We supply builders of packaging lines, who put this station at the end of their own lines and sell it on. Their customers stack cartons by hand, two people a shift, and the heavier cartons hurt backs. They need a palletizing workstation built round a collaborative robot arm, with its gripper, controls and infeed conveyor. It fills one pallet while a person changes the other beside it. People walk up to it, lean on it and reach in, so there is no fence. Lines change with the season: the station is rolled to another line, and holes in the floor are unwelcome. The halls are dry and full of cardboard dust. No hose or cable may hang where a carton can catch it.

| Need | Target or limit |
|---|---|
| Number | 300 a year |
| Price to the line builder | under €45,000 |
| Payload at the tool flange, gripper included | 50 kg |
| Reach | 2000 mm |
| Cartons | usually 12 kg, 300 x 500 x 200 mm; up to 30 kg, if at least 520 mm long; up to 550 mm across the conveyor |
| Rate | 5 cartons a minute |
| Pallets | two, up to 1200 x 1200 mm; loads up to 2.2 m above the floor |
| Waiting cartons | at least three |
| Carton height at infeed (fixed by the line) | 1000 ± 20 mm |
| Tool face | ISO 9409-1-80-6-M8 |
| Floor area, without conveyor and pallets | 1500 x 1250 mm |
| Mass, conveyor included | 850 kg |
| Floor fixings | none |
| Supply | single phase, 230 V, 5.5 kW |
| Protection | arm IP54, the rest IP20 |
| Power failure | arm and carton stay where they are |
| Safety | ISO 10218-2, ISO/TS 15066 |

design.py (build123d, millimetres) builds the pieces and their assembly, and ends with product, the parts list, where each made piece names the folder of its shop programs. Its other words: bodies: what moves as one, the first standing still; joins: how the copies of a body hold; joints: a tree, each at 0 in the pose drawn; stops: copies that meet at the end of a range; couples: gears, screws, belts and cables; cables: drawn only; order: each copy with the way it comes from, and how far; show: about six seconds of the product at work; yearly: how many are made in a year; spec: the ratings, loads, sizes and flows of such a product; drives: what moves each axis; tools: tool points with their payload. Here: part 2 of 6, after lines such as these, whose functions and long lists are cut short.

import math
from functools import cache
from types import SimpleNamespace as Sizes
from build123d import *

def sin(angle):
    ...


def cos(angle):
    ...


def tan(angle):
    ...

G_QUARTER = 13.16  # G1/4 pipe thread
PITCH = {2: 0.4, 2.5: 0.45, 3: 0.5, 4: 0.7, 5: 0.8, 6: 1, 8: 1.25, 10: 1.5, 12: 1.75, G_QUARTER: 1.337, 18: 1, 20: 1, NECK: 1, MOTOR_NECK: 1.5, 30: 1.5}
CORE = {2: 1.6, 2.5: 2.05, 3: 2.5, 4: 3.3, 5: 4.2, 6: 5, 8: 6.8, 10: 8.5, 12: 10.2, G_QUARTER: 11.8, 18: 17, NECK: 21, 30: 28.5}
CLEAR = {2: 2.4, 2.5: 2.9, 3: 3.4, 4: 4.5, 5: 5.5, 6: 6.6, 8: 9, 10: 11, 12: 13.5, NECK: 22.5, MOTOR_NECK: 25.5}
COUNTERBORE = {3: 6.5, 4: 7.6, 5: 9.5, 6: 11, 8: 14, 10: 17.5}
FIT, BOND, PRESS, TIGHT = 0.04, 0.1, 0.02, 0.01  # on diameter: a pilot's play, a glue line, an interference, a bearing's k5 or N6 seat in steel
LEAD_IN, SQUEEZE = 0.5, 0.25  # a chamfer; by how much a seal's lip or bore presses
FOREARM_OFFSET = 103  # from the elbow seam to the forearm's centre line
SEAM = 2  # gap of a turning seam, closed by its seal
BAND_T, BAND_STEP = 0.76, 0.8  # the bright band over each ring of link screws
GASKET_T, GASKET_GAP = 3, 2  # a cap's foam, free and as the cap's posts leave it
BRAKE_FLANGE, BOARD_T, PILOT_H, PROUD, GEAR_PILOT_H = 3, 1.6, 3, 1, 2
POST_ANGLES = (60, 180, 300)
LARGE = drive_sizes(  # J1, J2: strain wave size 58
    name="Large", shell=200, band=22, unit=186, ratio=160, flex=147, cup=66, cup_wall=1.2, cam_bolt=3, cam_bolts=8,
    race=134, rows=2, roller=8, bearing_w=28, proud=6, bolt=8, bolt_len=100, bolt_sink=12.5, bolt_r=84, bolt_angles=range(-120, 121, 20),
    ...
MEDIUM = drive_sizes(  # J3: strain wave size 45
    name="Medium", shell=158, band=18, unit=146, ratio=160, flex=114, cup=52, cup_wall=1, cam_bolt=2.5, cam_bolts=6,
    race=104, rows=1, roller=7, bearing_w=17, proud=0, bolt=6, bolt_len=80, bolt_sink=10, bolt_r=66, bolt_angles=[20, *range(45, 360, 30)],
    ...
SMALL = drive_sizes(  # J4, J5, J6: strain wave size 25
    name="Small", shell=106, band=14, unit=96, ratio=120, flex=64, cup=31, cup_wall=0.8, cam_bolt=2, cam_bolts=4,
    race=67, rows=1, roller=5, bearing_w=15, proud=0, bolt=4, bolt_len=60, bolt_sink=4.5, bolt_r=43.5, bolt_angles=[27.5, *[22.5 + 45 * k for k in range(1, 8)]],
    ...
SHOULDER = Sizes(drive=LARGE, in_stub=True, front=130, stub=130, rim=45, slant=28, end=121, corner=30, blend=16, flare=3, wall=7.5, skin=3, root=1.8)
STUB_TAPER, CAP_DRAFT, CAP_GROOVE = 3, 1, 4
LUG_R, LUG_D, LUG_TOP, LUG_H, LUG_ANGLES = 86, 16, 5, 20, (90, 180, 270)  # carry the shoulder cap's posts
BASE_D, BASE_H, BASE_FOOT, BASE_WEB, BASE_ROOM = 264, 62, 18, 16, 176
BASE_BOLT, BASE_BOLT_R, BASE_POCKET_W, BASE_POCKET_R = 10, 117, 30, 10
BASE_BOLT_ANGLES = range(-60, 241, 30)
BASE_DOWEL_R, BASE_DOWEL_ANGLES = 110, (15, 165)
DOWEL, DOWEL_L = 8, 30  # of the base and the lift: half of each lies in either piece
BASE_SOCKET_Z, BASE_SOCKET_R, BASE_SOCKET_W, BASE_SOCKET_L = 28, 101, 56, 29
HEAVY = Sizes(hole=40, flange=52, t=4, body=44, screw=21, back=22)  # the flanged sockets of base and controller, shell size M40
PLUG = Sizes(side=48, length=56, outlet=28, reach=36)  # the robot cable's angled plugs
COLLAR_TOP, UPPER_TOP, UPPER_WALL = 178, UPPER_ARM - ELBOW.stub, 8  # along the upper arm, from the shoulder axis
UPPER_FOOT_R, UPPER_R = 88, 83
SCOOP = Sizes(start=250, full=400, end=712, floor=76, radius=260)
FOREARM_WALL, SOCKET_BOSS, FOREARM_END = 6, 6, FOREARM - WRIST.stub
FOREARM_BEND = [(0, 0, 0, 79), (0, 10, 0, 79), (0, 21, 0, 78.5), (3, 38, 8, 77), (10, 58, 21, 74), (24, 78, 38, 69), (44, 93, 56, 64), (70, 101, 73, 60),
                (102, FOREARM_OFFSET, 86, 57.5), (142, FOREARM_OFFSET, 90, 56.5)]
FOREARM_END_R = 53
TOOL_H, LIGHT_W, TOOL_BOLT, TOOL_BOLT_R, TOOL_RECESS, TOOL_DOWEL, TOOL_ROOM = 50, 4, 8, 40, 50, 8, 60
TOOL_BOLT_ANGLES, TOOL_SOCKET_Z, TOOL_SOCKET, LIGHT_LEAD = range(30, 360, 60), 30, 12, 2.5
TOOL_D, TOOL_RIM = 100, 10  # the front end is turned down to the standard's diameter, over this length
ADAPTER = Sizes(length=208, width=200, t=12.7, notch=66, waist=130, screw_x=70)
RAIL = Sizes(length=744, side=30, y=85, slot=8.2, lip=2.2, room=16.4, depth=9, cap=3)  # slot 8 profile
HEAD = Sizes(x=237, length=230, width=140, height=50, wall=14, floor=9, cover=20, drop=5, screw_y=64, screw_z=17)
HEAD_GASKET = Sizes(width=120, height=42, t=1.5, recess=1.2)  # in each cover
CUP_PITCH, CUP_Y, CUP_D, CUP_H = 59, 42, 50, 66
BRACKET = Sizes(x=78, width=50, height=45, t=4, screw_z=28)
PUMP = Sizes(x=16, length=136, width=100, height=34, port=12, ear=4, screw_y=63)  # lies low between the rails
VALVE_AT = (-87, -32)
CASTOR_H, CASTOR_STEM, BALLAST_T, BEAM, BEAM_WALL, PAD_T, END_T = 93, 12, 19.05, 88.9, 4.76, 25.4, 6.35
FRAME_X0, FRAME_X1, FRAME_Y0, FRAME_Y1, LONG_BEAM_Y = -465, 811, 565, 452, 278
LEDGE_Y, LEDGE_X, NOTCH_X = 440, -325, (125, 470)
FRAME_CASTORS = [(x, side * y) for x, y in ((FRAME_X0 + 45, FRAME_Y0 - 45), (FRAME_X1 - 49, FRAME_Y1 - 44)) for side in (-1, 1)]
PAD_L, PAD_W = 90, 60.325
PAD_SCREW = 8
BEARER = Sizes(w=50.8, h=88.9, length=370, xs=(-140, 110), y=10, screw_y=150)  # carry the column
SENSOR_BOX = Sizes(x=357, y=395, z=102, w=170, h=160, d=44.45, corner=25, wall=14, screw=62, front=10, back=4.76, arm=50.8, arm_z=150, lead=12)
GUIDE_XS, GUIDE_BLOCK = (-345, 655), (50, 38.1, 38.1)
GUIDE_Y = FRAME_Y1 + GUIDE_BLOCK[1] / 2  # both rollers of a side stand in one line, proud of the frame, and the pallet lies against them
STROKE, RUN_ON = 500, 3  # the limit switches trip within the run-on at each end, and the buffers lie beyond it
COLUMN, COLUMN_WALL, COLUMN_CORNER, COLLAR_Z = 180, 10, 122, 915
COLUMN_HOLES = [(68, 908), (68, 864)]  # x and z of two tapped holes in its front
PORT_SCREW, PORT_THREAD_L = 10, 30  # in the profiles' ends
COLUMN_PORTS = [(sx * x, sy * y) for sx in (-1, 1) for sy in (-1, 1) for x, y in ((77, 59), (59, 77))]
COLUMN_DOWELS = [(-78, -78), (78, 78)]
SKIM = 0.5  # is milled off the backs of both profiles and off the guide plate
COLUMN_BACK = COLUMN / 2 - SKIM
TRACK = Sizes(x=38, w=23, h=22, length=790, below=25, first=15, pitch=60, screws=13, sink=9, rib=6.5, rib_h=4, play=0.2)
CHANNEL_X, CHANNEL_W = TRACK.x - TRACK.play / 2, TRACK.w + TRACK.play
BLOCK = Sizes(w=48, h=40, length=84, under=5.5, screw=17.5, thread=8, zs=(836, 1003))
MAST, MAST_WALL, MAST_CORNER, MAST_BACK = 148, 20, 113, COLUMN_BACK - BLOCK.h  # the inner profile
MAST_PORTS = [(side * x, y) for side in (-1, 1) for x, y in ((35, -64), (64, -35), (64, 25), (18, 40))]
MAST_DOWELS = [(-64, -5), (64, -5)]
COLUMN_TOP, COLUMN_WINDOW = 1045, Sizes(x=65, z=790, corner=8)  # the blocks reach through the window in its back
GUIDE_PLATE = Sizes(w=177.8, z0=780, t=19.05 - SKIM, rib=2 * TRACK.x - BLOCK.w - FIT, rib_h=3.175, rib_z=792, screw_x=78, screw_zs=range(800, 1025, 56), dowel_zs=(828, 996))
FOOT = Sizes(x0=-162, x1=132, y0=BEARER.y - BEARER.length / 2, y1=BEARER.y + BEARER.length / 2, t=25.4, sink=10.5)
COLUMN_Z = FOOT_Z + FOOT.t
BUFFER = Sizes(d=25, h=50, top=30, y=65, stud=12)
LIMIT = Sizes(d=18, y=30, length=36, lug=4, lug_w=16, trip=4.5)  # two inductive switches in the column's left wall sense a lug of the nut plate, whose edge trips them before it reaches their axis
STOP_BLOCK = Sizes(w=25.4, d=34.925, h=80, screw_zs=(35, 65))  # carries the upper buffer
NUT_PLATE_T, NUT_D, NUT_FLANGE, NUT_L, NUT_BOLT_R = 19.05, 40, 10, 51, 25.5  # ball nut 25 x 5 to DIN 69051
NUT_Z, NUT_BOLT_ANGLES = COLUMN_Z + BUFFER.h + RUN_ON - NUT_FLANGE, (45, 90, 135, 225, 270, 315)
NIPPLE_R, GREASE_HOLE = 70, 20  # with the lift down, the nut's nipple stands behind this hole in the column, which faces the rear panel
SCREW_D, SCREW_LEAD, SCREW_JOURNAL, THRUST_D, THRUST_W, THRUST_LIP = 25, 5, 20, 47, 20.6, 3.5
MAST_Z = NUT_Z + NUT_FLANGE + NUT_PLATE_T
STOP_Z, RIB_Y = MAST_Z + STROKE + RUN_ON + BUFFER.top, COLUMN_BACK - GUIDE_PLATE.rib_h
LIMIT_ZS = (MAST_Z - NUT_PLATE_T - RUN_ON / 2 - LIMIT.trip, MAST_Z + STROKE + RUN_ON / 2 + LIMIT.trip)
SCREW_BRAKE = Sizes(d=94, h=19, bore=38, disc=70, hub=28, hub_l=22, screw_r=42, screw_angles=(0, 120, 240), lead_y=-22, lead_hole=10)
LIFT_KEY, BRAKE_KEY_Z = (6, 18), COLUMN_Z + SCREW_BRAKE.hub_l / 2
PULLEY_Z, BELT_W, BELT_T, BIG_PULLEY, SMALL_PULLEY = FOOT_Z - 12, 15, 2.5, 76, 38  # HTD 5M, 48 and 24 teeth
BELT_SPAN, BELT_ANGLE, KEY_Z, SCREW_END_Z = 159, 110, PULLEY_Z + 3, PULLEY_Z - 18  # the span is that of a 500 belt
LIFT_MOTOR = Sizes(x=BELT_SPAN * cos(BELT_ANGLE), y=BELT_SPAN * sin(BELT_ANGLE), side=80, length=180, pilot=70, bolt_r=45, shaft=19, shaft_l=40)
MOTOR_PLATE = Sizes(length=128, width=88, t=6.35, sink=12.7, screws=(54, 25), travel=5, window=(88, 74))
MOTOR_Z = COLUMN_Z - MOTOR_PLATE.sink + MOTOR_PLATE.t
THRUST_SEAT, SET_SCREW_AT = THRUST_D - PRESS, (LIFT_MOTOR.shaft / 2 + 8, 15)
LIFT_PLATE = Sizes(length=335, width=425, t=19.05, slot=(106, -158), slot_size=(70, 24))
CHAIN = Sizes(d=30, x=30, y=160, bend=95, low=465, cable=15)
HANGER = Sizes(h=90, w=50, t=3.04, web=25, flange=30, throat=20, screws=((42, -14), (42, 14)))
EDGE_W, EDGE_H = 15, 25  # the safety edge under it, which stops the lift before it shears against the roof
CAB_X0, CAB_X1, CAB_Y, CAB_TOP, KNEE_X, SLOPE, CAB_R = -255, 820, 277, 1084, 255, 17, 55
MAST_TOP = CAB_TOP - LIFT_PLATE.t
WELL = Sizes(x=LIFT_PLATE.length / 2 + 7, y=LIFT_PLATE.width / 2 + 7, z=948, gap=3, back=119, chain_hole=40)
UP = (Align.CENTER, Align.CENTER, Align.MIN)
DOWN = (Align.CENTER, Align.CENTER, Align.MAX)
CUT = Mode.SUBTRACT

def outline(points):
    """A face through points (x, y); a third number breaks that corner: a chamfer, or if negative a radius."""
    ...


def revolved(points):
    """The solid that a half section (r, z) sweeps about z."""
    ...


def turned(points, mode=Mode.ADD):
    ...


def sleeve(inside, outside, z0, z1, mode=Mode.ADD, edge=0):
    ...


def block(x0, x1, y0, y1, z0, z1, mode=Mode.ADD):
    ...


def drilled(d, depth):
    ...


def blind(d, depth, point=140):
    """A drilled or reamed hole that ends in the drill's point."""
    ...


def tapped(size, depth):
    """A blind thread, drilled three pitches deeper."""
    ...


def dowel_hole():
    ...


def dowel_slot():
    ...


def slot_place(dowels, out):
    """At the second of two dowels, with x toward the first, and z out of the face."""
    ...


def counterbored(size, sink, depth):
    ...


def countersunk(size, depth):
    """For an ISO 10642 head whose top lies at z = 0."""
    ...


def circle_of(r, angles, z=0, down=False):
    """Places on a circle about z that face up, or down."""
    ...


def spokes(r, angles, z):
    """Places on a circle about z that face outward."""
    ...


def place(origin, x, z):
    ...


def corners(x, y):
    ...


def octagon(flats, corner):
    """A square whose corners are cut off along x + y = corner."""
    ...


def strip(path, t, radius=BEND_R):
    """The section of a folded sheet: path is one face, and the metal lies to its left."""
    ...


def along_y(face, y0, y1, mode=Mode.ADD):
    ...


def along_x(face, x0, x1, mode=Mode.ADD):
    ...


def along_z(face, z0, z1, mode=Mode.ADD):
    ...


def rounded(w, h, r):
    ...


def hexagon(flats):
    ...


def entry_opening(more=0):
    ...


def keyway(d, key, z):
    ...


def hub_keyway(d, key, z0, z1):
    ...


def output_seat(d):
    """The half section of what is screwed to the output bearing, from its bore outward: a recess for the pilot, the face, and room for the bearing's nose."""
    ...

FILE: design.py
def make_band(d):
    """A polished strip over the link screws, held by adhesive tape."""
    r = d.shell / 2 - BAND_STEP
    with BuildPart() as band:
        revolve(Plane.XZ * outline([(r, 0), (r + BAND_T, 0), (r + BAND_T, d.band - 0.2), (r, d.band - 0.2)]), Axis.Z, 359.5)
    return band.part


# ================================================================ housings and links
ON_STUB = place((0, 0, 0), (0, 0, 1), (1, 0, 0))  # z along a housing's stub, x along its barrel


def drive_face(h):
    return ON_STUB * Pos(0, 0, h.stub) if h.in_stub else Pos(0, 0, h.front)


def socket_face(h):
    return Pos(0, 0, h.front) if h.in_stub else ON_STUB * Pos(0, 0, h.stub)


def rim_plane(h, lift=0):
    """The slanted face under the cap; its normal points into the housing."""
    return Plane((0, 0, -h.rim), x_dir=(cos(h.slant), 0, -sin(h.slant)), z_dir=(sin(h.slant), 0, cos(h.slant))).offset(-lift)


def rim_reach(h):
    return h.rim + h.drive.shell / 2 * tan(h.slant)


def barrel_r(h, z):
    return h.drive.shell / 2 + h.flare * (h.front - z) / (h.front + rim_reach(h))


def housing_skin(h, more):
    """Barrel and stub with their blend, each end longer by more."""
    r, back, front = h.drive.shell / 2, -rim_reach(h) - more, h.front + more
    with BuildPart() as skin:
        with Locations(Rot(0, 0, 180)):
            turned([(0, back), (barrel_r(h, back), back), (barrel_r(h, front), front), (0, front)])
        with Locations(ON_STUB):
            turned([(0, 0), (r - STUB_TAPER, 0), (r + STUB_TAPER * more / h.stub, h.stub + more), (0, h.stub + more)])
        fillet([e for e in skin.edges() if e.geom_type not in (GeomType.LINE, GeomType.CIRCLE)], h.blend)
    return skin.part


def socket_section(d, stock, more):
    """The bore that takes an output flange or a link's spigot, from its mouth down to its shoulder."""
    r = d.spigot / 2
    bore = [(r - stock, more), (r - stock, 8 - d.band), (r - 4, 2 - d.band)] if stock else [(r + LEAD_IN, more), (r + LEAD_IN, 0), (r, -LEAD_IN), (r, -d.band), (r - 4, -d.band)]
    return [(0, more), *bore, (r - 4, -d.band - 4)]


def housing_room(h, stock=0, more=20):
    """The hollow; with stock, as it is cast."""
    d, back = h.drive, rim_reach(h) + more
    r, neck, inside = d.unit / 2, d.neck / 2, d.shell / 2 - h.wall
    mouth = [(r - stock, more)] if stock else [(r + LEAD_IN, more), (r + LEAD_IN, 0), (r, -LEAD_IN)]
    seat = [(0, more), *mouth, (r - stock, stock - d.seat, -1.2 * stock), (neck - stock, stock - d.seat)]
    barrel = [(barrel_r(h, -back) - h.wall, -h.front - back), (0, -h.front - back)]
    with BuildPart() as room:
        with Locations(socket_face(h)):
            way = barrel if h.in_stub else [(inside - STUB_TAPER - 1, -h.stub), (0, -h.stub)]
            turned([*socket_section(d, stock, more), (inside - 0.5, -d.band - 8), *way])
        with Locations(drive_face(h)):
            turned([(0, 0), (d.shell / 2 - 0.7, 0), (d.shell / 2 - 0.7, 3 - d.neck_end), (d.shell / 2 - 3.7, -d.neck_end), (0, -d.neck_end)], CUT)
            way = [(neck, -d.neck_end - 25), (0, -d.neck_end - 25)] if h.in_stub else [(inside + 0.5, -d.neck_end - 4), *barrel]
            turned([*seat, *[(neck - stock, -d.neck_end - 1)] * bool(stock), (neck, -d.neck_end - 1), *way])
        if h.in_stub:
            with Locations(*circle_of(LUG_R, LUG_ANGLES, LUG_TOP)):
                sleeve(0, LUG_D, 0, LUG_H, CUT)
            with Locations(*[Rot(0, 0, a) for a in LUG_ANGLES]):
                block(LUG_R, d.shell, -LUG_D / 2, LUG_D / 2, LUG_TOP, LUG_TOP + LUG_H, CUT)
    return room.part


def band_step(d, width):
    sleeve(d.shell - 2 * BAND_STEP, d.shell + 10, -width, 0, CUT)


def make_housing(h):
    d = h.drive
    with BuildPart() as housing:
        add(housing_skin(h, 10))
        for face in (Plane(drive_face(h)), Plane(socket_face(h))):
            split(bisect_by=face, keep=Keep.BOTTOM)
        split(bisect_by=rim_plane(h), keep=Keep.TOP)
        add(housing_room(h), mode=CUT)
        with Locations(socket_face(h)):
            band_step(d, d.band)
            with Locations(*spokes(d.radial_r, d.radial_angles, -d.band / 2)):
                countersunk(d.radial, d.radial_r - d.spigot / 2 + 1)
        with Locations(drive_face(h)), Locations(*circle_of(d.bolt_r, d.bolt_angles, -d.seat)):
            tapped(d.bolt, d.bolt_thread)
        if h.in_stub:
            with Locations(*circle_of(LUG_R, LUG_ANGLES, LUG_TOP, down=True)):
                tapped(d.post, 10)
    return housing.part


def cap_posts(h):
    """Where the cap's bosses stand on their posts."""
    d = h.drive
    if h.in_stub:
        return circle_of(LUG_R, LUG_ANGLES, LUG_TOP - d.cap_post, down=True)
    return circle_of(d.post_r, POST_ANGLES, h.front - d.board - BOARD_T - d.cap_post, down=True)


def cap_body(h, inset):
    """The cap's outside, or inset by its wall its inside, with the skirt run on past the rim."""
    r, top, length, flank = h.drive.shell / 2 + h.flare - 0.9, inset - h.end, 2 * h.end, inset / 4
    foot, floor = (-h.root, 0) if inset else (0, -h.root)
    groove = [(0.52 * r - flank, top + 1.5, foot), (0.58 * r - flank, top + CAP_GROOVE, floor), (0.63 * r + flank, top + CAP_GROOVE, floor), (0.69 * r + flank, top, foot)]
    return revolved([(0, top + 1.5), *groove, (r - inset, top, inset - h.corner), (r - inset + length * tan(CAP_DRAFT), top + length), (0, top + length)])


def cap_room(h):
    boss = COUNTERBORE[h.drive.post] / 2 + 2
    with BuildPart() as room:
        add(cap_body(h, h.skin))
        with Locations(*cap_posts(h)):
            turned([(0, 0), (boss, 0), (boss + 40 * tan(1), 40), (0, 40)], CUT)
    return room.part


def cap_hole(h):
    hole, bore = CLEAR[h.drive.post] / 2, COUNTERBORE[h.drive.post] / 2
    return revolved([(0, 0), (hole, 0), (hole, h.skin), (bore, h.skin), (bore + 30 * tan(1), h.skin + 30), (0, h.skin + 30)])


def make_cap(h):
    with BuildPart() as cap:
        add(cap_body(h, 0))
        add(cap_room(h), mode=CUT)
        split(bisect_by=rim_plane(h, GASKET_GAP), keep=Keep.BOTTOM)
        with Locations(*cap_posts(h)):
            add(cap_hole(h), mode=CUT)
    return cap.part


def oval(a, b):
    """Four arcs that stand for an ellipse."""
    chord = math.hypot(a, b)
    end = (a * a + b * b - (a - b) * chord) / (2 * a)
    x, y = a - end + end * b / chord, end * a / chord
    arcs = [((x, -y), (a, 0), (x, y)), ((x, y), (0, b), (-x, y)), ((-x, y), (-a, 0), (-x, -y)), ((-x, -y), (0, -b), (x, -y))]
    return Face(Wire([Edge.make_three_point_arc(*arc) for arc in arcs]))


def make_gasket(h):
    r = barrel_r(h, -h.rim)
    with BuildPart() as gasket:
        along_z(oval(r / cos(h.slant), r), 0, GASKET_T)
        along_z(oval((r - 4.5) / cos(h.slant), r - 4.5), 0, GASKET_T, CUT)
    return gasket.part


BASE_TOP, BASE_SEAT = BASE_H + SEAM - PROUD, BASE_H + SEAM - LARGE.face
BASE_SOCKET_SEAT, HEAVY_SCREWS = place((0, -BASE_SOCKET_R, BASE_SOCKET_Z), (1, 0, 0), (0, -1, 0)), corners(HEAVY.screw, HEAVY.screw)
BASE_DOWELS = circle_of(BASE_DOWEL_R, BASE_DOWEL_ANGLES, down=True)


def make_base():
    d, web, r = LARGE, BASE_SEAT - BASE_WEB, (LARGE.spigot - LARGE.slip) / 2
    seat = [(p[0], BASE_H + SEAM - p[1], *p[2:]) for p in output_seat(d)[::-1]]
    with BuildPart() as base:
        turned([(BASE_ROOM / 2, 0, 1), (BASE_D / 2, 0, 1), (BASE_D / 2, BASE_FOOT), (BASE_D / 2 - 4, BASE_FOOT + 10), (d.shell / 2, BASE_H), (r, BASE_H), (r, BASE_TOP),
                *seat, (d.ring_bore / 2, web, 2), (BASE_ROOM / 2, web)])
        with Locations(*[Rot(0, 0, a) * Pos(BASE_BOLT_R + BASE_POCKET_W / 2, 0, BASE_FOOT) for a in BASE_BOLT_ANGLES]):
            add(Solid.extrude(rounded(2 * BASE_POCKET_W, BASE_POCKET_W, BASE_POCKET_R), (0, 0, BASE_H)), mode=CUT)
        with Locations(*circle_of(BASE_BOLT_R, BASE_BOLT_ANGLES, BASE_FOOT)):
            drilled(CLEAR[BASE_BOLT], BASE_FOOT)
        with Locations(*circle_of(d.out_r, d.out_angles, BASE_SEAT)):
            drilled(CLEAR[d.out_bolt], BASE_WEB)
        with Locations(*circle_of(d.out_r, [-d.dowel_angle], BASE_SEAT)):
            drilled(d.shank, BASE_WEB)
        with Locations(BASE_DOWELS[0]):
            dowel_hole()
        with Locations(BASE_DOWELS[1]):
            dowel_slot()
        block(-BASE_SOCKET_W / 2, BASE_SOCKET_W / 2, -BASE_D / 2, -BASE_SOCKET_R, 0, BASE_H, CUT)
        with Locations(BASE_SOCKET_SEAT):
            drilled(HEAVY.hole, HEAVY.back + 1)
            with Locations(*HEAVY_SCREWS):
                tapped(4, 8)
    return base.part


def spigot_bore(d):
    return d.spigot / 2 - d.radial_thread + 2 * PITCH[d.radial] - 1


def spigot_section(d, r, shoulder, way, stock):
    """A link's end, from its shoulder of radius r along way (1 or -1) to the axis; with stock, as it is cast, with its core print."""
    fit, end = (d.spigot - d.slip) / 2, shoulder + way * d.spigot_l
    if stock:
        return [(r, shoulder + way * stock), (fit + stock, shoulder + way * (stock + 1), -2), (fit + stock, end + way * 50), (0, end + way * 50)]
    return [(r, shoulder), (fit, shoulder), (fit, end, 1), (0, end)]


def spigot_threads(d):
    """z = 0 is the shoulder that the housing's socket meets."""
    with Locations(*spokes(d.spigot / 2, d.radial_angles, -d.band / 2)):
        drilled(d.radial, d.spigot / 2 - spigot_bore(d) + 1)


def scoop(inset):
    """The long hollow in both flanks of the upper arm."""
    floor, run_out = SCOOP.floor - inset, SCOOP.end - 12 * bool(inset)
    with Locations(*circle_of(floor + SCOOP.radius, (0,)), Rot(0, 0, 180) * Pos(floor + SCOOP.radius, 0, 0)):
        turned([(0, SCOOP.start), (SCOOP.radius - 8, SCOOP.start), (SCOOP.radius, SCOOP.full, -1500), (SCOOP.radius + 2, run_out - 30, -120), (SCOOP.radius - 4, run_out), (0, run_out)], CUT)


def upper_arm_tube(inset):
    return [(UPPER_FOOT_R - inset, COLLAR_TOP + 12), (UPPER_R - inset, COLLAR_TOP + 32, -100), (MEDIUM.shell / 2 - inset, UPPER_TOP - 37)]


def upper_arm_body(stock=0):
    """The outside: spigot, collar, tapered tube and spigot."""
    r = LARGE.shell / 2
    with BuildPart() as body:
        with Locations(Rot(0, 0, 90)):
            turned([*spigot_section(LARGE, r, SHOULDER.front, -1, stock)[::-1], (r, COLLAR_TOP - 10, -14), (UPPER_FOOT_R, COLLAR_TOP, -3), *upper_arm_tube(0),
                    *spigot_section(MEDIUM, MEDIUM.shell / 2, UPPER_TOP, 1, stock)])
        scoop(0)
    return body.part


def upper_arm_room():
    """The hollow; the wall thickens toward each spigot's threads."""
    foot, top, z0, z1 = spigot_bore(LARGE), spigot_bore(MEDIUM), SHOULDER.front - LARGE.band - 10, UPPER_TOP + MEDIUM.band + 10
    collar = [(foot, SHOULDER.front + 2, -8), (UPPER_FOOT_R, SHOULDER.front + 14, -8), (UPPER_FOOT_R, COLLAR_TOP - 22, -8), (UPPER_FOOT_R - UPPER_WALL, COLLAR_TOP - 8, -8)]
    with BuildPart() as room:
        with Locations(Rot(0, 0, 90)):
            turned([(0, z0), (foot, z0), *collar, *upper_arm_tube(UPPER_WALL), (MEDIUM.shell / 2 - UPPER_WALL, UPPER_TOP - 24, -8), (top, UPPER_TOP - 4, -8), (top, z1), (0, z1)])
        scoop(UPPER_WALL)
    return room.part


def make_upper_arm():
    with BuildPart() as arm:
        add(upper_arm_body())
        add(upper_arm_room(), mode=CUT)
        with Locations(Pos(0, 0, SHOULDER.front)):
            spigot_threads(LARGE)
        with Locations(Pos(0, 0, UPPER_TOP) * Rot(180, 0, 0)):
            spigot_threads(MEDIUM)
    return arm.part


FOREARM_TAPER, FOREARM_WRIST = FOREARM_END - 30, place((FOREARM_END, 0, FOREARM_OFFSET), (0, 0, 1), (1, 0, 0))


def forearm_body(inset):
    """The forearm's outside, or inset by its wall its core: round sections along the bend and the taper."""
    start, _, _, r = FOREARM_BEND[-1]
    taper = [(start + (FOREARM_TAPER - start) * k / 12, FOREARM_OFFSET, 90, r + (FOREARM_END_R - r) * k / 12) for k in range(1, 13)]
    rings = [Wire.make_circle(r - inset - (SOCKET_BOSS if inset and z < 30 else 0), Plane((x, 0, z), x_dir=(-cos(a), 0, sin(a)), z_dir=(sin(a), 0, cos(a)))) for x, z, a, r in FOREARM_BEND + taper]
    return Solid.make_loft(rings)


def forearm_end(stock=0):
    """The outside of the wrist's end, with its spigot."""
    start = FOREARM_TAPER - FOREARM_END
    return FOREARM_WRIST * revolved([(0, start), (FOREARM_END_R, start), *spigot_section(SMALL, FOREARM_END_R, 0, 1, stock)])


def forearm_end_room():
    start, inside, bore, end = FOREARM_TAPER - FOREARM_END, FOREARM_END_R - FOREARM_WALL, spigot_bore(SMALL), SMALL.band + 10
    return FOREARM_WRIST * revolved([(0, start), (inside, start), (inside, start + 8, -8), (bore, -3, -8), (bore, end), (0, end)])


FOREARM_SOCKET = Rot(180, 0, 0)


def make_forearm():
    d = MEDIUM
    with BuildPart() as arm:
        add(forearm_body(0))
        add(forearm_end())
        add(forearm_body(FOREARM_WALL), mode=CUT)
        add(forearm_end_room(), mode=CUT)
        with Locations(FOREARM_WRIST * Rot(180, 0, 0)):
            spigot_threads(SMALL)
        with Locations(FOREARM_SOCKET):
            turned([*socket_section(d, 0, 5)[:-2], (0, -d.band)], CUT)
            band_step(d, d.band)
            with Locations(*spokes(d.radial_r, d.radial_angles, -d.band / 2)):
                countersunk(d.radial, d.radial_r - d.spigot / 2 + 1)
    return arm.part


def make_tool_flange():
    """z = 0 is the seam; the tool's face is at z = TOOL_H."""
    d, r = SMALL, SMALL.shell / 2
    with BuildPart() as flange:
        turned([(d.spigot / 2, 0, LEAD_IN), (r - BAND_STEP, 0), (r - BAND_STEP, d.band + LIGHT_W), (r, d.band + LIGHT_W), (r, TOOL_H - TOOL_RIM), (TOOL_D / 2, TOOL_H - TOOL_RIM), (TOOL_D / 2, TOOL_H, 1), (TOOL_RECESS / 2, TOOL_H, LEAD_IN), (TOOL_RECESS / 2, TOOL_H - 6),
                (0, TOOL_H - 6), (0, TOOL_H - 10), (TOOL_ROOM / 2, TOOL_H - 10), (TOOL_ROOM / 2, d.band), (d.spigot / 2, d.band)])
        with Locations(*spokes(d.radial_r, d.radial_angles, d.band / 2)):
            countersunk(d.radial, d.radial_r - d.spigot / 2 + 1)
        with Locations(*circle_of(TOOL_BOLT_R, TOOL_BOLT_ANGLES, TOOL_H)):
            tapped(TOOL_BOLT, 16)
        with Locations(*circle_of(TOOL_BOLT_R, [180], TOOL_H)):
            blind(TOOL_DOWEL, 11)
        with Locations(*spokes(r, [0], TOOL_SOCKET_Z)):
            drilled(TOOL_SOCKET, r - TOOL_ROOM / 2 + 2)
        with Locations(*spokes(r, [0], d.band + LIGHT_W / 2)):
            drilled(LIGHT_LEAD, r - TOOL_ROOM / 2 + 1)
    return flange.part


def make_light_ring():
    with BuildPart() as ring:
        sleeve(SMALL.shell - 2 * BAND_STEP + BOND, SMALL.shell + 0.6, 0, LIGHT_W)
    return ring.part


def make_tool_socket():
    with BuildPart() as socket:
        sleeve(0, TOOL_SOCKET, -14, 0)
        along_z(hexagon(14), 0, 3)
        sleeve(0, 11, 3, 9)
    return socket.part


def make_heavy_socket(length, latch):
    """z = 0 is the wall that its flange is screwed to."""
    s = HEAVY
    with BuildPart() as socket:
        sleeve(0, s.hole - 0.5, -s.back, 0)
        along_z(rounded(s.flange, s.flange, 5), 0, s.t)
        along_z(outline(octagon(s.body, 34)), s.t, length)
        sleeve(0, s.body - 8, length - 3, length, CUT)
        if latch:
            block(-8, 8, -s.body / 2 - 10, 2 - s.body / 2, length - 10, length - 4)
        with Locations(*[(x, y, s.t) for x, y in HEAVY_SCREWS]):
            drilled(CLEAR[4], s.t)
    return socket.part


def make_angled_plug():
    """Stands on its socket; the cable leaves along +x."""
    p = PLUG
    with BuildPart() as plug:
        along_z(rounded(p.side, p.side, 8), 0, p.length)
        with Locations(*spokes(0, [0], p.outlet)):
            turned([(0, 0), (11, 0), (11, p.reach, 2), (0, p.reach)])
    return plug.part


# ================================================================ gripper
RAIL_Z = -ADAPTER.t - RAIL.side / 2
HEAD_TOP = -ADAPTER.t - RAIL.side - HEAD.drop
CUPS = [((k - 1.5) * CUP_PITCH, side * CUP_Y) for k in range(4) for side in (-1, 1)]
TOOL_TURN = -30  # the flange's socket, from the gripper's length


def make_adapter():
    a, x, y = ADAPTER, ADAPTER.length / 2, ADAPTER.width / 2
    half = [(x, -y, -5), (x, y, -5), (a.notch / 2, y, -3), (a.notch / 2, a.waist / 2, -9), (-a.notch / 2, a.waist / 2, -9), (-a.notch / 2, y, -3)]
    with BuildPart() as plate:
        along_z(outline(half + [(-u, -v, r) for u, v, r in half]), -a.t, 0)
        with Locations(*circle_of(TOOL_BOLT_R, [TOOL_TURN - k for k in TOOL_BOLT_ANGLES])):
            drilled(CLEAR[TOOL_BOLT], a.t)
        with Locations(*circle_of(TOOL_BOLT_R, [TOOL_TURN + 180])):
            drilled(TOOL_DOWEL, a.t)
        with Locations(*corners(a.screw_x, RAIL.y)):
            counterbored(6, 6.7, a.t)
    return plate.part


def rail_section():
    r = RAIL
    face, floor = r.side / 2, r.side / 2 - r.depth
    slot = [(r.slot / 2, face), (r.slot / 2, face - r.lip), (r.room / 2, face - r.lip), (r.room / 2, floor + r.room / 2 - 4), (4, floor)]
    side = [(face, face, -2), *slot, *[(-u, v) for u, v in slot[::-1]]]
    return outline([(p[0] * cos(a) - p[1] * sin(a), p[0] * sin(a) + p[1] * cos(a), *p[2:]) for a in range(0, 360, 90) for p in side]) - Face(Wire.make_circle(CORE[8] / 2))


def make_gripper_rail():
    with BuildPart() as rail:
        along_x(rail_section(), -RAIL.length / 2, RAIL.length / 2)
    return rail.part


def make_rail_cap():
    with BuildPart() as cap:
        along_z(rounded(RAIL.side, RAIL.side, 2), 0, RAIL.cap)
        ribs = [p for z in (-8, -6, -4) for p in ((CORE[8] / 2 - 0.3, z), (CORE[8] / 2 + 0.15, z + 2))]
        turned([(0, -8), *ribs, (CORE[8] / 2 - 0.3, -2), (CORE[8] / 2 - 0.3, 0), (0, 0)])
    return cap.part


def make_slot_nut():
    """z = 0 is the rail's face."""
    half = [(3.9, -0.8), (3.9, -RAIL.lip), (7.8, -RAIL.lip), (7.8, -4.6), (4.6, -7.8)]
    with BuildPart() as nut:
        along_x(outline(half + [(-y, z) for y, z in half[::-1]]), -8, 8)
        drilled(6, 8)
    return nut.part


def head_section():
    """The vacuum chamber, with two grooves along each side; z = 0 is its top."""
    y, h = HEAD.width / 2, HEAD.height
    side = [(y, -h, -2), (y, -40), (y - 1.5, -40), (y - 1.5, -37), (y, -37), (y, -13), (y - 1.5, -13), (y - 1.5, -10), (y, -10), (y, 0, -2)]
    return outline(side + [(-p[0], *p[1:]) for p in side[::-1]]) - Pos(0, -h / 2) * rounded(HEAD.width - 2 * HEAD.wall, h - 2 * HEAD.floor, 4)


BRACKET_SCREW_Z, PUMP_SCREWS = HEAD.drop - BRACKET.screw_z, [(0, -PUMP.screw_y), (0, PUMP.screw_y)]
COVER_SCREWS = corners(HEAD.screw_y, HEAD.screw_z)


def make_suction_head():
    with BuildPart() as head:
        along_x(head_section(), -HEAD.length / 2, HEAD.length / 2)
        with Locations(VALVE_AT, *[(x, y, HEAD.floor - HEAD.height) for x, y in CUPS]):
            drilled(G_QUARTER, HEAD.floor)
        with Locations((PUMP.x, 0)):
            drilled(PUMP.port, HEAD.floor)
            with Locations(*PUMP_SCREWS):
                tapped(5, 10)
        with Locations(*[Pos(x, y, BRACKET_SCREW_Z) * Rot(-math.copysign(90, y), 0, 0) for x, y in corners(BRACKET.x, HEAD.width / 2)]):
            tapped(5, 7.6)
        with Locations(*[Pos(side * HEAD.length / 2, y, z - HEAD.height / 2) * Rot(0, 90 * side, 0) for side in (-1, 1) for y, z in COVER_SCREWS]):
            tapped(5, 13)
    return head.part


def gasket_recess(inset=0):
    return rounded(HEAD_GASKET.width - 2 * inset, HEAD_GASKET.height - 2 * inset, 9 - inset)


def make_head_gasket():
    with BuildPart() as gasket:
        along_z(gasket_recess(0.5) - gasket_recess(5), 0, HEAD_GASKET.t)
    return gasket.part


def make_head_cover():
    with BuildPart() as cover:
        along_z(rounded(HEAD.width, HEAD.height, 2), 0, HEAD.cover)
        along_z(gasket_recess(), 0, HEAD_GASKET.recess, CUT)
        with Locations(*[(x, y, HEAD.cover) for x, y in COVER_SCREWS]):
            counterbored(5, 6, HEAD.cover)
        with Locations((-16, 0, HEAD.cover), (16, 0, HEAD.cover)):  # spotted for optional air ports
            blind(CORE[G_QUARTER], 4)
    return cover.part


def make_corner_bracket():
    """z = 0 lies under the rail, y = 0 on the head's side."""
    b = BRACKET
    with BuildPart() as bracket:
        along_x(outline([(0, 0), (0, -b.height), (b.t, -b.height), (RAIL.side, -b.t), (RAIL.side, 0)]), -b.width / 2, b.width / 2)
        block(3 - b.width / 2, b.width / 2 - 3, b.t, RAIL.side, -b.height, -b.t, CUT)
        with Locations((0, RAIL.side / 2)):
            drilled(CLEAR[6], b.t)
        with Locations(Pos(0, 0, -b.screw_z) * Rot(90, 0, 0)):
            drilled(CLEAR[5], b.t)
    return bracket.part


def make_suction_cup():
    """Two and a half bellows on a G1/4 stem."""
    r, neck, h = CUP_D / 2, 0.3 * CUP_D, CUP_H
    folds = [(10, -17), (r, -29, -2), (neck, -37), (r, -45, -2), (neck, -53), (r, 1 - h), (r, -h)]
    with BuildPart() as cup:
        turned([(3, 8), (G_QUARTER / 2, 8), (G_QUARTER / 2, 0), (9, 0), (9, -14), *folds, (r - 2, -h), (neck - 3, -54), (neck - 3, -27), (3, -20)])
    return cup.part


def make_vacuum_pump():
    """Its spigot seals in the head with an O-ring, which isn't drawn"""
    p = PUMP
    with BuildPart() as pump:
        along_z(rounded(p.length, p.width, 4), 0, p.height)
        along_z(rounded(20, 2 * p.screw_y + 12, 6), 0, p.ear)
        turned([(0, 0), ((p.port - FIT) / 2, 0), ((p.port - FIT) / 2, -8, LEAD_IN), (0, -8)])
        sleeve(0, 8, -8, 12, CUT)
        with Locations(*[(x, y, p.ear) for x, y in PUMP_SCREWS]):
            drilled(CLEAR[5], p.ear)
    return pump.part


def make_vacuum_valve(length, width, height):
    """It screws into the head by its G1/4 port."""
    with BuildPart() as unit:
        along_z(rounded(length, width, 4), 0, height)
        sleeve(0, G_QUARTER, -8, 0)
        sleeve(0, 8, -8, 12, CUT)
        with Locations(Pos(0, -width / 2, height - 19) * Rot(90, 0, 0)):
            sleeve(0, 18, 0, 3)
    return unit.part


# ================================================================ wheeled frame
def tube_section(w, h, wall):
    return rounded(w, h, 2 * wall) - rounded(w - 2 * wall, h - 2 * wall, wall)

def make_ballast_plate():
    beam = LONG_BEAM_Y + BEAM / 2 + 3
    half = [(FRAME_X1, FRAME_Y1, -5), (NOTCH_X[1], FRAME_Y1, -5), (NOTCH_X[1], beam, -10), (NOTCH_X[0], beam, -10), (NOTCH_X[0], LEDGE_Y, -5), (LEDGE_X, LEDGE_Y, -10),
            (LEDGE_X, GUIDE_Y + 19, -8), (FRAME_X0 + BEAM + 8, GUIDE_Y + 19, -10), (FRAME_X0 + BEAM + 8, FRAME_Y0, -5), (FRAME_X0, FRAME_Y0, -5)]
    with BuildPart() as plate:
        along_z(outline(half + [(p[0], -p[1], *p[2:]) for p in half[::-1]]), 0, BALLAST_T)
        with Locations(*[(x, y, BALLAST_T) for x, y in FRAME_CASTORS]):
            drilled(CASTOR_STEM, BALLAST_T)
        with Locations(*[(GUIDE_XS[0], side * GUIDE_Y, BALLAST_T) for side in (-1, 1)]):
            drilled(10, BALLAST_T)
    return plate.part


def make_beam_cap(tapped_for_bars):
    with BuildPart() as cap:
        along_z(rounded(BEAM, BEAM, 2 * BEAM_WALL), 0, END_T)
        if tapped_for_bars:
            with Locations(*[(x, y, END_T) for x, y in corners(25, 25)]):
                drilled(10, END_T)
    return cap.part


def make_pad():
    with BuildPart() as pad:
        Box(PAD_L, PAD_W, PAD_T, align=DOWN)
        drilled(PAD_SCREW, PAD_T)
    return pad.part


def make_column_bearer():
    with BuildPart() as bearer:
        Box(BEARER.w, BEARER.length, BEARER.h, align=DOWN)
        with Locations((0, -BEARER.screw_y), (0, BEARER.screw_y)):
            tapped(12, 24)
    return bearer.part


def make_belt_guard():
    """Closes one end of the tunnel between the bearers."""
    with BuildPart() as guard:
        Box(BEARER.xs[1] - BEARER.xs[0], BEARER.h, BEAM_WALL, align=UP)
    return guard.part


def make_guide_block():
    with BuildPart() as guide:
        Box(*GUIDE_BLOCK, align=UP)
        with Locations(Rot(180, 0, 0)):
            tapped(10, 19)
    return guide.part


def make_guide_roller():
    with BuildPart() as roller:
        turned([(0, 15), (5, 15), (5, 0), (8, 0), (8, -2), (24, -2, 2), (24, -18, 2), (0, -18)])
    return roller.part


def make_sensor_box():
    """z = 0 is its open back."""
    s = SENSOR_BOX
    with BuildPart() as box:
        along_z(rounded(s.w, s.h, s.corner), 0, s.d)
        along_z(rounded(2 * s.screw - s.wall, s.h - s.wall, 10), 0, s.d - s.front, CUT)
        with Locations((0, 0, s.d)):
            drilled(30, s.front)
        with Locations(*[Pos(x, y) * Rot(180, 0, 0) for x, y in corners(s.screw, s.screw - 10)]):
            tapped(5, 10)
    return box.part


def make_sensor_back():
    s = SENSOR_BOX
    with BuildPart() as back:
        along_z(rounded(s.w, s.h, s.corner), -s.back, 0)
        with Locations(*corners(s.screw, s.screw - 10)):
            drilled(CLEAR[5], s.back)
        with Locations((0, s.arm_z - s.z)):
            drilled(s.lead, s.back)
    return back.part


def make_sensor(size):
    r = size / 2
    with BuildPart() as sensor:
        turned([(0, -24), (r, -24), (r, 0), (r + 2, 0), (r + 2, 1.5), (r - 3, 1.5), (r - 3, 0.5), (0, 0.5)])
    return sensor.part


CASTOR_WHEEL_AT, CASTOR_FOOT_X, SOLE_T = (-29, 0, 28), 20, 3


def make_castor():
    """A levelling castor's body; z = 0 is the floor."""
    with BuildPart() as body:
        along_z(rounded(76, 76, 8), CASTOR_H - 7, CASTOR_H)
        sleeve(0, CASTOR_STEM, CASTOR_H, CASTOR_H + 14)
        sleeve(0, 66, CASTOR_H - 15, CASTOR_H - 7)
        along_y(outline([(-44, 14, -10), (0, 10), (CASTOR_FOOT_X, 10), (CASTOR_FOOT_X, CASTOR_H - 15), (-34, CASTOR_H - 15, -12), (-44, 45)]), -27, 27)
        with Locations((CASTOR_FOOT_X, 0)):
            turned([(0, 10), (31, 10), (31, CASTOR_H - 15, -14), (0, CASTOR_H - 15)])
            sleeve(0, 14, 10, 60, CUT)
        along_y(Pos(CASTOR_FOOT_X + 16, 38) * rounded(78, 26, 6), -40, 40, CUT)
        block(-60, -2, -14, 14, 0, 57, CUT)
    return body.part


def make_castor_wheel():
    with BuildPart() as wheel:
        with Locations(Pos(CASTOR_WHEEL_AT) * Rot(90, 0, 0)):
            turned([(0, -14), (6, -14), (6, -12.5), (26, -12.5, -3), (26, 12.5, -3), (6, 12.5), (6, 14), (0, 14)])
    return wheel.part


def make_castor_foot():
    """The pad that the hand wheel winds down onto the floor."""
    with BuildPart() as foot:
        with Locations((CASTOR_FOOT_X, 0)):
            turned([(0, SOLE_T), (26, SOLE_T), (26, 8, 2), (7, 8), (7, 28), (21, 28, -3), (21, 48, -3), (7, 48), (7, 60), (0, 60)])
    return foot.part


def make_castor_sole():
    """Rubber under the pad: at a friction of 0.7 the four soles hold 3200 N m, more than the base's drive or its brake gives."""
    with BuildPart() as sole:
        with Locations((CASTOR_FOOT_X, 0)):
            turned([(0, 0), (26, 0, 1), (26, SOLE_T), (0, SOLE_T)])
    return sole.part


# ================================================================ lifting column
def ports(places):
    return [Pos(at) * Face(Wire.make_circle(CORE[PORT_SCREW] / 2)) for at in places]


def column_section():
    """A square profile with two grooves in each face and two screw ports in each corner."""
    r = COLUMN / 2
    grooves = [p for x in (18, -42) for p in ((x + 1.5, r), (x + 1.5, r - 1.5), (x - 1.5, r - 1.5), (x - 1.5, r))]
    side = [(r, r, -4), *grooves]
    face = outline([(p[0] * cos(a) - p[1] * sin(a), p[0] * sin(a) + p[1] * cos(a), *p[2:]) for a in range(180, 540, 90) for p in [side[0], *[(-u, v) for u, v in grooves[::-1]]]])
    return face - outline(octagon(COLUMN - 2 * COLUMN_WALL, COLUMN_CORNER)) - ports(COLUMN_PORTS)


def mast_outline(back=MAST_BACK + SKIM):
    r = MAST / 2
    return [(-r, back, r + back - MAST_CORNER), (-r, -r, MAST - MAST_CORNER), (r, -r, MAST - MAST_CORNER), (r, back, r + back - MAST_CORNER)]


def mast_section():
    """As extruded: the rails' channels have stock on their floors and flanks."""
    r, back, corner = MAST / 2 - MAST_WALL, MAST_BACK + SKIM - MAST_WALL, MAST - MAST_CORNER - round(MAST_WALL * 2 * tan(22.5) / 1.4)
    near, far, foot, top = TRACK.w / 2 - SKIM, TRACK.w / 2 + TRACK.rib, MAST_BACK + SKIM, MAST_BACK + TRACK.rib_h
    ribs = [p for x in (TRACK.x, -TRACK.x) for u, v in ((far, near), (-near, -far)) for p in ((x + u, foot), (x + u, top), (x + v, top), (x + v, foot))]
    return outline(mast_outline() + ribs) - outline([(-r, back, -5), (-r, -r, corner), (r, -r, corner), (r, back, -5)]) - ports(MAST_PORTS)


def profile_end(screws, dowels, z, down):
    """Threads in the ports, and the dowels' holes."""
    with Locations(*[Pos(x, y, z) * Rot(180 * down, 0, 0) for x, y in screws]):
        drilled(PORT_SCREW, PORT_THREAD_L)
    with Locations(*[Pos(x, y, z) * Rot(180 * down, 0, 0) for x, y in dowels]):
        dowel_hole()


def on_back(y, spots):
    """Places (x, z) on a face at y that looks toward +y."""
    return [Pos(x, y, z) * Rot(-90, 0, 0) for x, z in spots]


GUIDE_SCREWS = [(side * GUIDE_PLATE.screw_x, z) for side in (-1, 1) for z in GUIDE_PLATE.screw_zs]
GUIDE_DOWELS = [(side * GUIDE_PLATE.screw_x, z) for side, z in zip((-1, 1), GUIDE_PLATE.dowel_zs)]
GUIDE_SLOT = slot_place([(x, COLUMN_BACK, z) for x, z in GUIDE_DOWELS], (0, -1, 0))
BLOCKS = [(side * TRACK.x, z) for side in (-1, 1) for z in BLOCK.zs]
BLOCK_SCREWS = [(x + u, z + v) for x, z in BLOCKS for u, v in corners(BLOCK.screw, BLOCK.screw)]
STOP_SCREWS = [(0, STOP_Z + z) for z in STOP_BLOCK.screw_zs]
TRACK_ZS = [TRACK.below + TRACK.first + k * TRACK.pitch for k in range(TRACK.screws)]  # from the rail's lower end, which reaches below the mast
TRACK_SCREWS = [(side * TRACK.x, MAST_Z - TRACK.below + z) for side in (-1, 1) for z in TRACK_ZS]
BRAKE_LEAD_AT = Pos(-COLUMN / 2, SCREW_BRAKE.lead_y, COLUMN_Z + 13) * Rot(0, -90, 0)
LIMITS_AT = [Pos(-COLUMN / 2, LIMIT.y, z) * Rot(0, -90, 0) for z in LIMIT_ZS]


def column_window():
    """As seen from the back; it runs out through the column's top."""
    w = COLUMN_WINDOW
    return outline([(x, z, -w.corner) for x, z in ((-w.x, w.z), (w.x, w.z), (w.x, COLUMN_TOP + 12), (-w.x, COLUMN_TOP + 12))])


def make_column():
    r = COLUMN / 2
    with BuildPart() as column:
        along_z(column_section(), COLUMN_Z, COLUMN_TOP)
        block(-r, r, COLUMN_BACK, r, COLUMN_Z, COLUMN_TOP, CUT)
        along_y(column_window(), COLUMN_CORNER - COLUMN_WINDOW.x - 1, r, CUT)
        profile_end(COLUMN_PORTS, COLUMN_DOWELS, COLUMN_Z, down=True)
        with Locations(*on_back(COLUMN_BACK, GUIDE_SCREWS)):
            tapped(8, 19)
        with Locations(*on_back(COLUMN_BACK, GUIDE_DOWELS)):
            dowel_hole()
        with Locations(*[Pos(x, -r, z) * Rot(90, 0, 0) for x, z in COLUMN_HOLES]):
            tapped(5, 9)
        with Locations(*spokes(r, [180], NUT_Z + NUT_FLANGE / 2)):
            drilled(GREASE_HOLE, COLUMN_WALL)
        with Locations(BRAKE_LEAD_AT):
            drilled(SCREW_BRAKE.lead_hole, COLUMN_WALL)
        with Locations(*LIMITS_AT):
            drilled(LIMIT.d, COLUMN_WALL)
    return column.part


def make_limit_switch():
    """With its lock nut; z = 0 is the column's outside, and its face lies flush with the inside."""
    with BuildPart() as switch:
        turned([(0, -COLUMN_WALL), (LIMIT.d / 2, -COLUMN_WALL, LEAD_IN), (LIMIT.d / 2, LIMIT.length - 8), (6, LIMIT.length - 8), (6, LIMIT.length), (0, LIMIT.length)])
        along_z(hexagon(24), 0, 4)
    return switch.part


QUARTERS = range(0, 360, 90)


def make_mast():
    with BuildPart() as mast:
        along_z(mast_section(), MAST_Z, MAST_TOP)
        with Locations((-CHANNEL_X, 0), (CHANNEL_X, 0)):
            block(-CHANNEL_W / 2, CHANNEL_W / 2, MAST_BACK, MAST / 2, MAST_Z, MAST_TOP, CUT)
        profile_end(MAST_PORTS, MAST_DOWELS, MAST_Z, down=True)
        profile_end(MAST_PORTS, MAST_DOWELS, MAST_TOP, down=False)
        with Locations(*on_back(MAST_BACK, TRACK_SCREWS)):
            tapped(6, 13.5)
    return mast.part


def track_section(play=0):
    """y = 0 is the rail's foot."""
    w, h = TRACK.w / 2 + play, TRACK.h + play
    half = [(w, 0), (w, 0.3 * h), (w - 3, 0.45 * h), (w - 3, 0.55 * h), (w, 0.7 * h), (w, h, 1.5)]
    return outline(half + [(-p[0], *p[1:]) for p in half[::-1]])


def make_lift_rail():
    with BuildPart() as rail:
        along_z(track_section(), 0, TRACK.length)
        with Locations(*on_back(TRACK.h, [(0, z) for z in TRACK_ZS])):
            counterbored(6, TRACK.sink, TRACK.h)
    return rail.part


def make_rail_block():
    """Its balls fill the play that is drawn round the rail"""
    b = BLOCK
    with BuildPart() as slider:
        block(-b.w / 2, b.w / 2, b.under, b.h, -b.length / 2, b.length / 2)
        along_z(track_section(FIT), -b.length / 2, b.length / 2, CUT)
        with Locations(*on_back(b.h, corners(b.screw, b.screw))):
            drilled(6, b.thread)
    return slider.part


def make_guide_plate():
    """Carries the four blocks, which lie against the flanks of its rib, and closes the column's window."""
    g = GUIDE_PLATE
    with BuildPart() as plate:
        block(-g.w / 2, g.w / 2, COLUMN_BACK, COLUMN_BACK + g.t, g.z0, COLUMN_TOP)
        block(-g.rib / 2, g.rib / 2, RIB_Y, COLUMN_BACK, g.rib_z, COLUMN_TOP)
        for d, spots in ((CLEAR[6], BLOCK_SCREWS), (CLEAR[8], GUIDE_SCREWS), (CLEAR[10], STOP_SCREWS), (DOWEL, GUIDE_DOWELS[:1])):
            with Locations(*on_back(COLUMN_BACK + g.t, spots)):
                drilled(d, g.t + g.rib_h)
        with Locations(GUIDE_SLOT):
            dowel_slot()
    return plate.part


def make_stop_block():
    s = STOP_BLOCK
    with BuildPart() as stop:
        block(-s.w / 2, s.w / 2, RIB_Y - s.d, RIB_Y, 0, s.h)
        with Locations(*on_back(RIB_Y, [(0, z) for z in s.screw_zs])):
            tapped(10, 22)
        with Locations(Pos(0, BUFFER.y) * Rot(180, 0, 0)):
            tapped(8, BUFFER.stud + 2)
    return stop.part


def make_buffer(h):
    with BuildPart() as buffer:
        turned([(0, -BUFFER.stud), (4, -BUFFER.stud), (4, 0), (BUFFER.d / 2, 0), (BUFFER.d / 2, h, -2), (0, h)])
    return buffer.part


FOOT_SCREWS = [(x, BEARER.y + side * BEARER.screw_y) for x in BEARER.xs for side in (-1, 1)]
FOOT_SLOT = slot_place(COLUMN_DOWELS, (0, 0, 1))
DIAGONALS = range(45, 360, 90)
PLATE_SCREWS = [(LIFT_MOTOR.x + x, LIFT_MOTOR.y + y) for x, y in corners(*MOTOR_PLATE.screws)]


def foot_outline(more=0):
    return outline([(x, y, -10 - more) for x, y in ((FOOT.x0 - more, FOOT.y0 - more), (FOOT.x1 + more, FOOT.y0 - more), (FOOT.x1 + more, FOOT.y1 + more), (FOOT.x0 - more, FOOT.y1 + more))])


def motor_pocket():
    """Runs out through the foot plate's edge."""
    p = MOTOR_PLATE
    return Pos(LIFT_MOTOR.x, LIFT_MOTOR.y + p.travel) * rounded(p.length + 4, p.width + 4 * p.travel + 4, 9)


def make_foot_plate():
    """z = 0 is its top."""
    with BuildPart() as plate:
        along_z(foot_outline(), -FOOT.t, 0)
        turned([(0, 0), (THRUST_SEAT / 2 + LEAD_IN, 0), (THRUST_SEAT / 2, -LEAD_IN), (THRUST_SEAT / 2, -THRUST_W), (THRUST_D / 2 - THRUST_LIP, -THRUST_W), (THRUST_D / 2 - THRUST_LIP, -FOOT.t), (0, -FOOT.t)], CUT)
        with Locations(*circle_of(SCREW_BRAKE.screw_r, SCREW_BRAKE.screw_angles)):
            tapped(5, 13)
        with Locations((0, -BUFFER.y), (0, BUFFER.y)):
            tapped(8, BUFFER.stud + 2)
        with Locations(COLUMN_DOWELS[0]):
            dowel_hole()
        with Locations(FOOT_SLOT):
            dowel_slot()
        along_z(motor_pocket(), -MOTOR_PLATE.sink, 0, CUT)
        along_z(Pos(LIFT_MOTOR.x, LIFT_MOTOR.y - MOTOR_PLATE.travel) * rounded(*MOTOR_PLATE.window, 15), -FOOT.t, 0, CUT)
        with Locations(*PLATE_SCREWS):
            drilled(6, FOOT.t)
        with Locations(*[Pos(x, y, -FOOT.t) * Rot(180, 0, 0) for x, y in COLUMN_PORTS]):
            counterbored(10, FOOT.sink, FOOT.t)
        with Locations(*FOOT_SCREWS):
            drilled(CLEAR[12], FOOT.t)
    return plate.part


def make_screw_brake():
    """Springs, armature, coil and a pulse sensor; its flange also holds the thrust bearing down."""
    b = SCREW_BRAKE
    with BuildPart() as brake:
        turned([(b.bore / 2, 0), (b.d / 2, 0), (b.d / 2, b.h, 0.5), (b.hub / 2 + 2, b.h), (b.hub / 2 + 2, 8), (b.disc / 2 + 0.5, 8), (b.disc / 2 + 0.5, 3), (b.bore / 2, 3)])
        with Locations(*circle_of(b.screw_r, b.screw_angles, b.h)):
            drilled(CLEAR[5], b.h)
    return brake.part


def make_screw_brake_disc():
    """Its keyed hub is clamped between the screw's shoulder and the thrust bearing."""
    b = SCREW_BRAKE
    with BuildPart() as disc:
        sleeve(SCREW_JOURNAL + FIT, b.hub, 0, b.hub_l)
        sleeve(b.hub - 1, b.disc, 3.3, 7.7)
        hub_keyway(SCREW_JOURNAL, LIFT_KEY, 0, b.hub_l)
    return disc.part


def make_motor_plate():
    """z = 0 is its top."""
    p = MOTOR_PLATE
    with BuildPart() as plate:
        along_z(rounded(p.length, p.width, 5), -p.t, 0)
        drilled(LIFT_MOTOR.pilot + 0.4, p.t)
        with Locations(*circle_of(LIFT_MOTOR.bolt_r, DIAGONALS)):
            drilled(6, p.t)
        for at in corners(*p.screws):
            along_z(Pos(at) * rounded(CLEAR[6], CLEAR[6] + 2 * p.travel, CLEAR[6] / 2), -p.t, 0, CUT)
    return plate.part


def make_nut_plate():
    """Its tongue passes between the rails, and meets the upper buffer; the lug at its left trips the limit switches."""
    tongue, tip, back, left = BUFFER.d / 2, BUFFER.y + BUFFER.d / 2, MAST_BACK - SKIM, -MAST / 2
    half = [(TRACK.x - TRACK.w / 2 - 2.5, back), (tongue, back + 5), (tongue, tip, -5)]
    y0, y1 = LIMIT.y - LIMIT.lug_w / 2, LIMIT.y + LIMIT.lug_w / 2
    lug = [(y1 - MAST_CORNER, y1), (left - LIMIT.lug, y1), (left - LIMIT.lug, y0), (left, y0 - LIMIT.lug)]
    with BuildPart() as plate:
        along_z(outline([*mast_outline(back)[1:], *half, *[(-p[0], *p[1:]) for p in half[::-1]], (back - MAST_CORNER, back), *lug]), -NUT_PLATE_T, 0)
        drilled(NUT_D + 0.5, NUT_PLATE_T)
        for d, places in ((CLEAR[10], MAST_PORTS), (DOWEL, MAST_DOWELS[:1]), (6, circle_of(NUT_BOLT_R, NUT_BOLT_ANGLES))):
            with Locations(*places):
                drilled(d, NUT_PLATE_T)
        with Locations(MAST_DOWELS[1]):
            dowel_slot()
    return plate.part


# The fixed hanger's and the moving one's tops
HANGERS_AT = [Pos(CHAIN.x - 2 * CHAIN.bend, CHAIN.y, WELL.z), Pos(CHAIN.x, CHAIN.y, MAST_TOP) * Rot(0, 0, 180)]
HANGER_SCREWS = [[tuple((at * Pos(spot)).position)[:2] for spot in HANGER.screws] for at in HANGERS_AT]


def make_chain_hanger():
    """A Z of sheet: z = 0 is its top, and the chain's end sits in its forked foot, on the axis."""
    h = HANGER
    with BuildPart() as hanger:
        along_y(strip([(-h.web, -h.h), (h.web + h.t, -h.h), (h.web + h.t, -h.t), (h.web + h.flange, -h.t)], h.t), -h.w / 2, h.w / 2)
        with Locations((0, 0, h.t - h.h)):
            drilled(CHAIN.d, h.t)
        block(-h.web, 0, -h.throat / 2, h.throat / 2, -h.h, h.t - h.h, CUT)
        fillet([edge for edge in hanger.edges().filter_by(Axis.Z) if abs(abs(edge.center().Y) - h.throat / 2) < 0.01], 3)
        with Locations(*h.screws):
            drilled(CLEAR[5], h.t)
    return hanger.part


def make_lift_plate():
    p = LIFT_PLATE
    with BuildPart() as plate:
        along_z(rounded(p.length, p.width, 6), -p.t, 0)
        along_z(Pos(p.slot) * entry_opening(), -p.t, 0, CUT)
        for d, places in ((CLEAR[10], MAST_PORTS), (DOWEL, MAST_DOWELS[:1]), (BASE_BOLT, circle_of(BASE_BOLT_R, BASE_BOLT_ANGLES)), (DOWEL, circle_of(BASE_DOWEL_R, BASE_DOWEL_ANGLES)), (5, HANGER_SCREWS[1])):
            with Locations(*places):
                drilled(d, p.t)
        with Locations(Pos(*MAST_DOWELS[1], -p.t) * Rot(180, 0, 0)):
            dowel_slot()
    return plate.part


def make_safety_edge():
    length, width = LIFT_PLATE.length - 2, LIFT_PLATE.width - 2
    with BuildPart() as edge:
        along_z(rounded(length, width, 5) - rounded(length - 2 * EDGE_W, width - 2 * EDGE_W, 2), -EDGE_H, 0)
    return edge.part


def make_shaft_nut():
    with BuildPart() as nut:
        turned([(SCREW_JOURNAL / 2, 0), (13, 0), (16, 1.5), (16, 6), (SCREW_JOURNAL / 2, 6)])
        with Locations(*[Rot(0, 0, a) for a in QUARTERS]):
            block(14, 16, -2, 2, 0, 6, CUT)
    return nut.part


def make_ball_screw():
    """The nut runs on from the top; the lower end has seats for brake, bearing and pulley, two keyways and a thread M20 x 1."""
    r, top, shoulder, journal = SCREW_D / 2, NUT_Z + NUT_L + STROKE + RUN_ON + 30, COLUMN_Z + SCREW_BRAKE.hub_l, (SCREW_JOURNAL + TIGHT) / 2
    with BuildPart() as screw:
        end = [(SCREW_JOURNAL / 2, SCREW_END_Z, 0.6), (SCREW_JOURNAL / 2, PULLEY_Z - 9), (9.25, PULLEY_Z - 9), (9.25, PULLEY_Z - 7.5), (journal, PULLEY_Z - 7.5, 0.3), (journal, shoulder)]
        turned([(0, SCREW_END_Z), *end, (r, shoulder), (r, top, 2), (0, top)])
        for z in (KEY_Z, BRAKE_KEY_Z):
            keyway(SCREW_JOURNAL, LIFT_KEY, z)
    return screw.part


def make_ball_nut():
    with BuildPart() as nut:
        turned([(SCREW_D / 2 + 0.1, 0), (NUT_BOLT_R + 5.5, 0, 0.5), (NUT_BOLT_R + 5.5, NUT_FLANGE), (NUT_D / 2, NUT_FLANGE), (NUT_D / 2, NUT_L, 1), (SCREW_D / 2 + 0.1, NUT_L)])
        with Locations(*circle_of(NUT_BOLT_R, NUT_BOLT_ANGLES, NUT_FLANGE)):
            drilled(CLEAR[6], NUT_FLANGE)
        with Locations(*spokes(0, [180], NUT_FLANGE / 2)):
            turned([(0, NUT_BOLT_R), (4, NUT_BOLT_R), (4, NIPPLE_R - 8), (2, NIPPLE_R - 6), (3.25, NIPPLE_R - 3), (2, NIPPLE_R), (0, NIPPLE_R)])
    return nut.part


def make_lift_motor():
    m = LIFT_MOTOR
    with BuildPart() as motor:
        along_z(rounded(m.side, m.side, 4), 0, 8)
        along_z(outline(octagon(m.side, 55)), 8, m.length)
        sleeve(0, m.pilot - FIT, -3, 0)
        sleeve(0, m.shaft + 0.2, -3, 60, CUT)
        with Locations(*circle_of(m.bolt_r, DIAGONALS, 8)):
            drilled(CLEAR[6], 8)
    return motor.part


def make_lift_motor_shaft():
    m = LIFT_MOTOR
    with BuildPart() as shaft:
        turned([(0, -m.shaft_l), (m.shaft / 2, -m.shaft_l, 1), (m.shaft / 2, 60), (0, 60)])
        keyway(m.shaft, LIFT_KEY, KEY_Z - MOTOR_Z)
    return shaft.part


def make_pulley(d, bore, hub_r, hub, set_screw=False):
    """A toothed pulley with its flanges, drawn at the teeth's tips."""
    w, r = BELT_W / 2 + 0.5, d / 2
    with BuildPart() as pulley:
        turned([(bore / 2, -w - 2), (r + 3, -w - 2), (r + 3, -w), (r, -w), (r, w), (r + 3, w), (r + 3, w + 2), (hub_r, w + 2), (hub_r, hub), (bore / 2, hub, 0.3)])
        hub_keyway(bore, LIFT_KEY, -w - 2, hub)
        if set_screw:
            with Locations(*spokes(hub_r, [90], SET_SCREW_AT[1])):
                drilled(5, hub_r)
    return pulley.part


def belt_loop(r0, r1, span):
    """The outline round two wheels that stand span apart along x."""
    a = math.degrees(math.acos((r0 - r1) / span))
    p, q = (r0 * cos(a), r0 * sin(a)), (span + r1 * cos(a), r1 * sin(a))
    return Face(Wire([Edge.make_three_point_arc(p, (-r0, 0), (p[0], -p[1])), Edge.make_line((p[0], -p[1]), (q[0], -q[1])),
                      Edge.make_three_point_arc((q[0], -q[1]), (span + r1, 0), q), Edge.make_line(q, p)]))


def make_belt(d0, d1, span, width, t):
    with BuildPart() as belt:
        along_z(belt_loop(d0 / 2 + t, d1 / 2 + t, span), -width / 2, width / 2)
        along_z(belt_loop(d0 / 2, d1 / 2, span), -width / 2, width / 2, CUT)
    return belt.part


# ================================================================ cabinet
ON_SLOPE = Pos(KNEE_X, 0, CAB_TOP) * Rot(0, SLOPE, 0)
FACING_FRONT, FACING_BACK, FACING_LEFT, FACING_RIGHT, FACING_DOWN = Rot(90, 0, 0), Rot(-90, 0, 0), Rot(0, -90, 0), Rot(0, 90, 0), Rot(180, 0, 0)
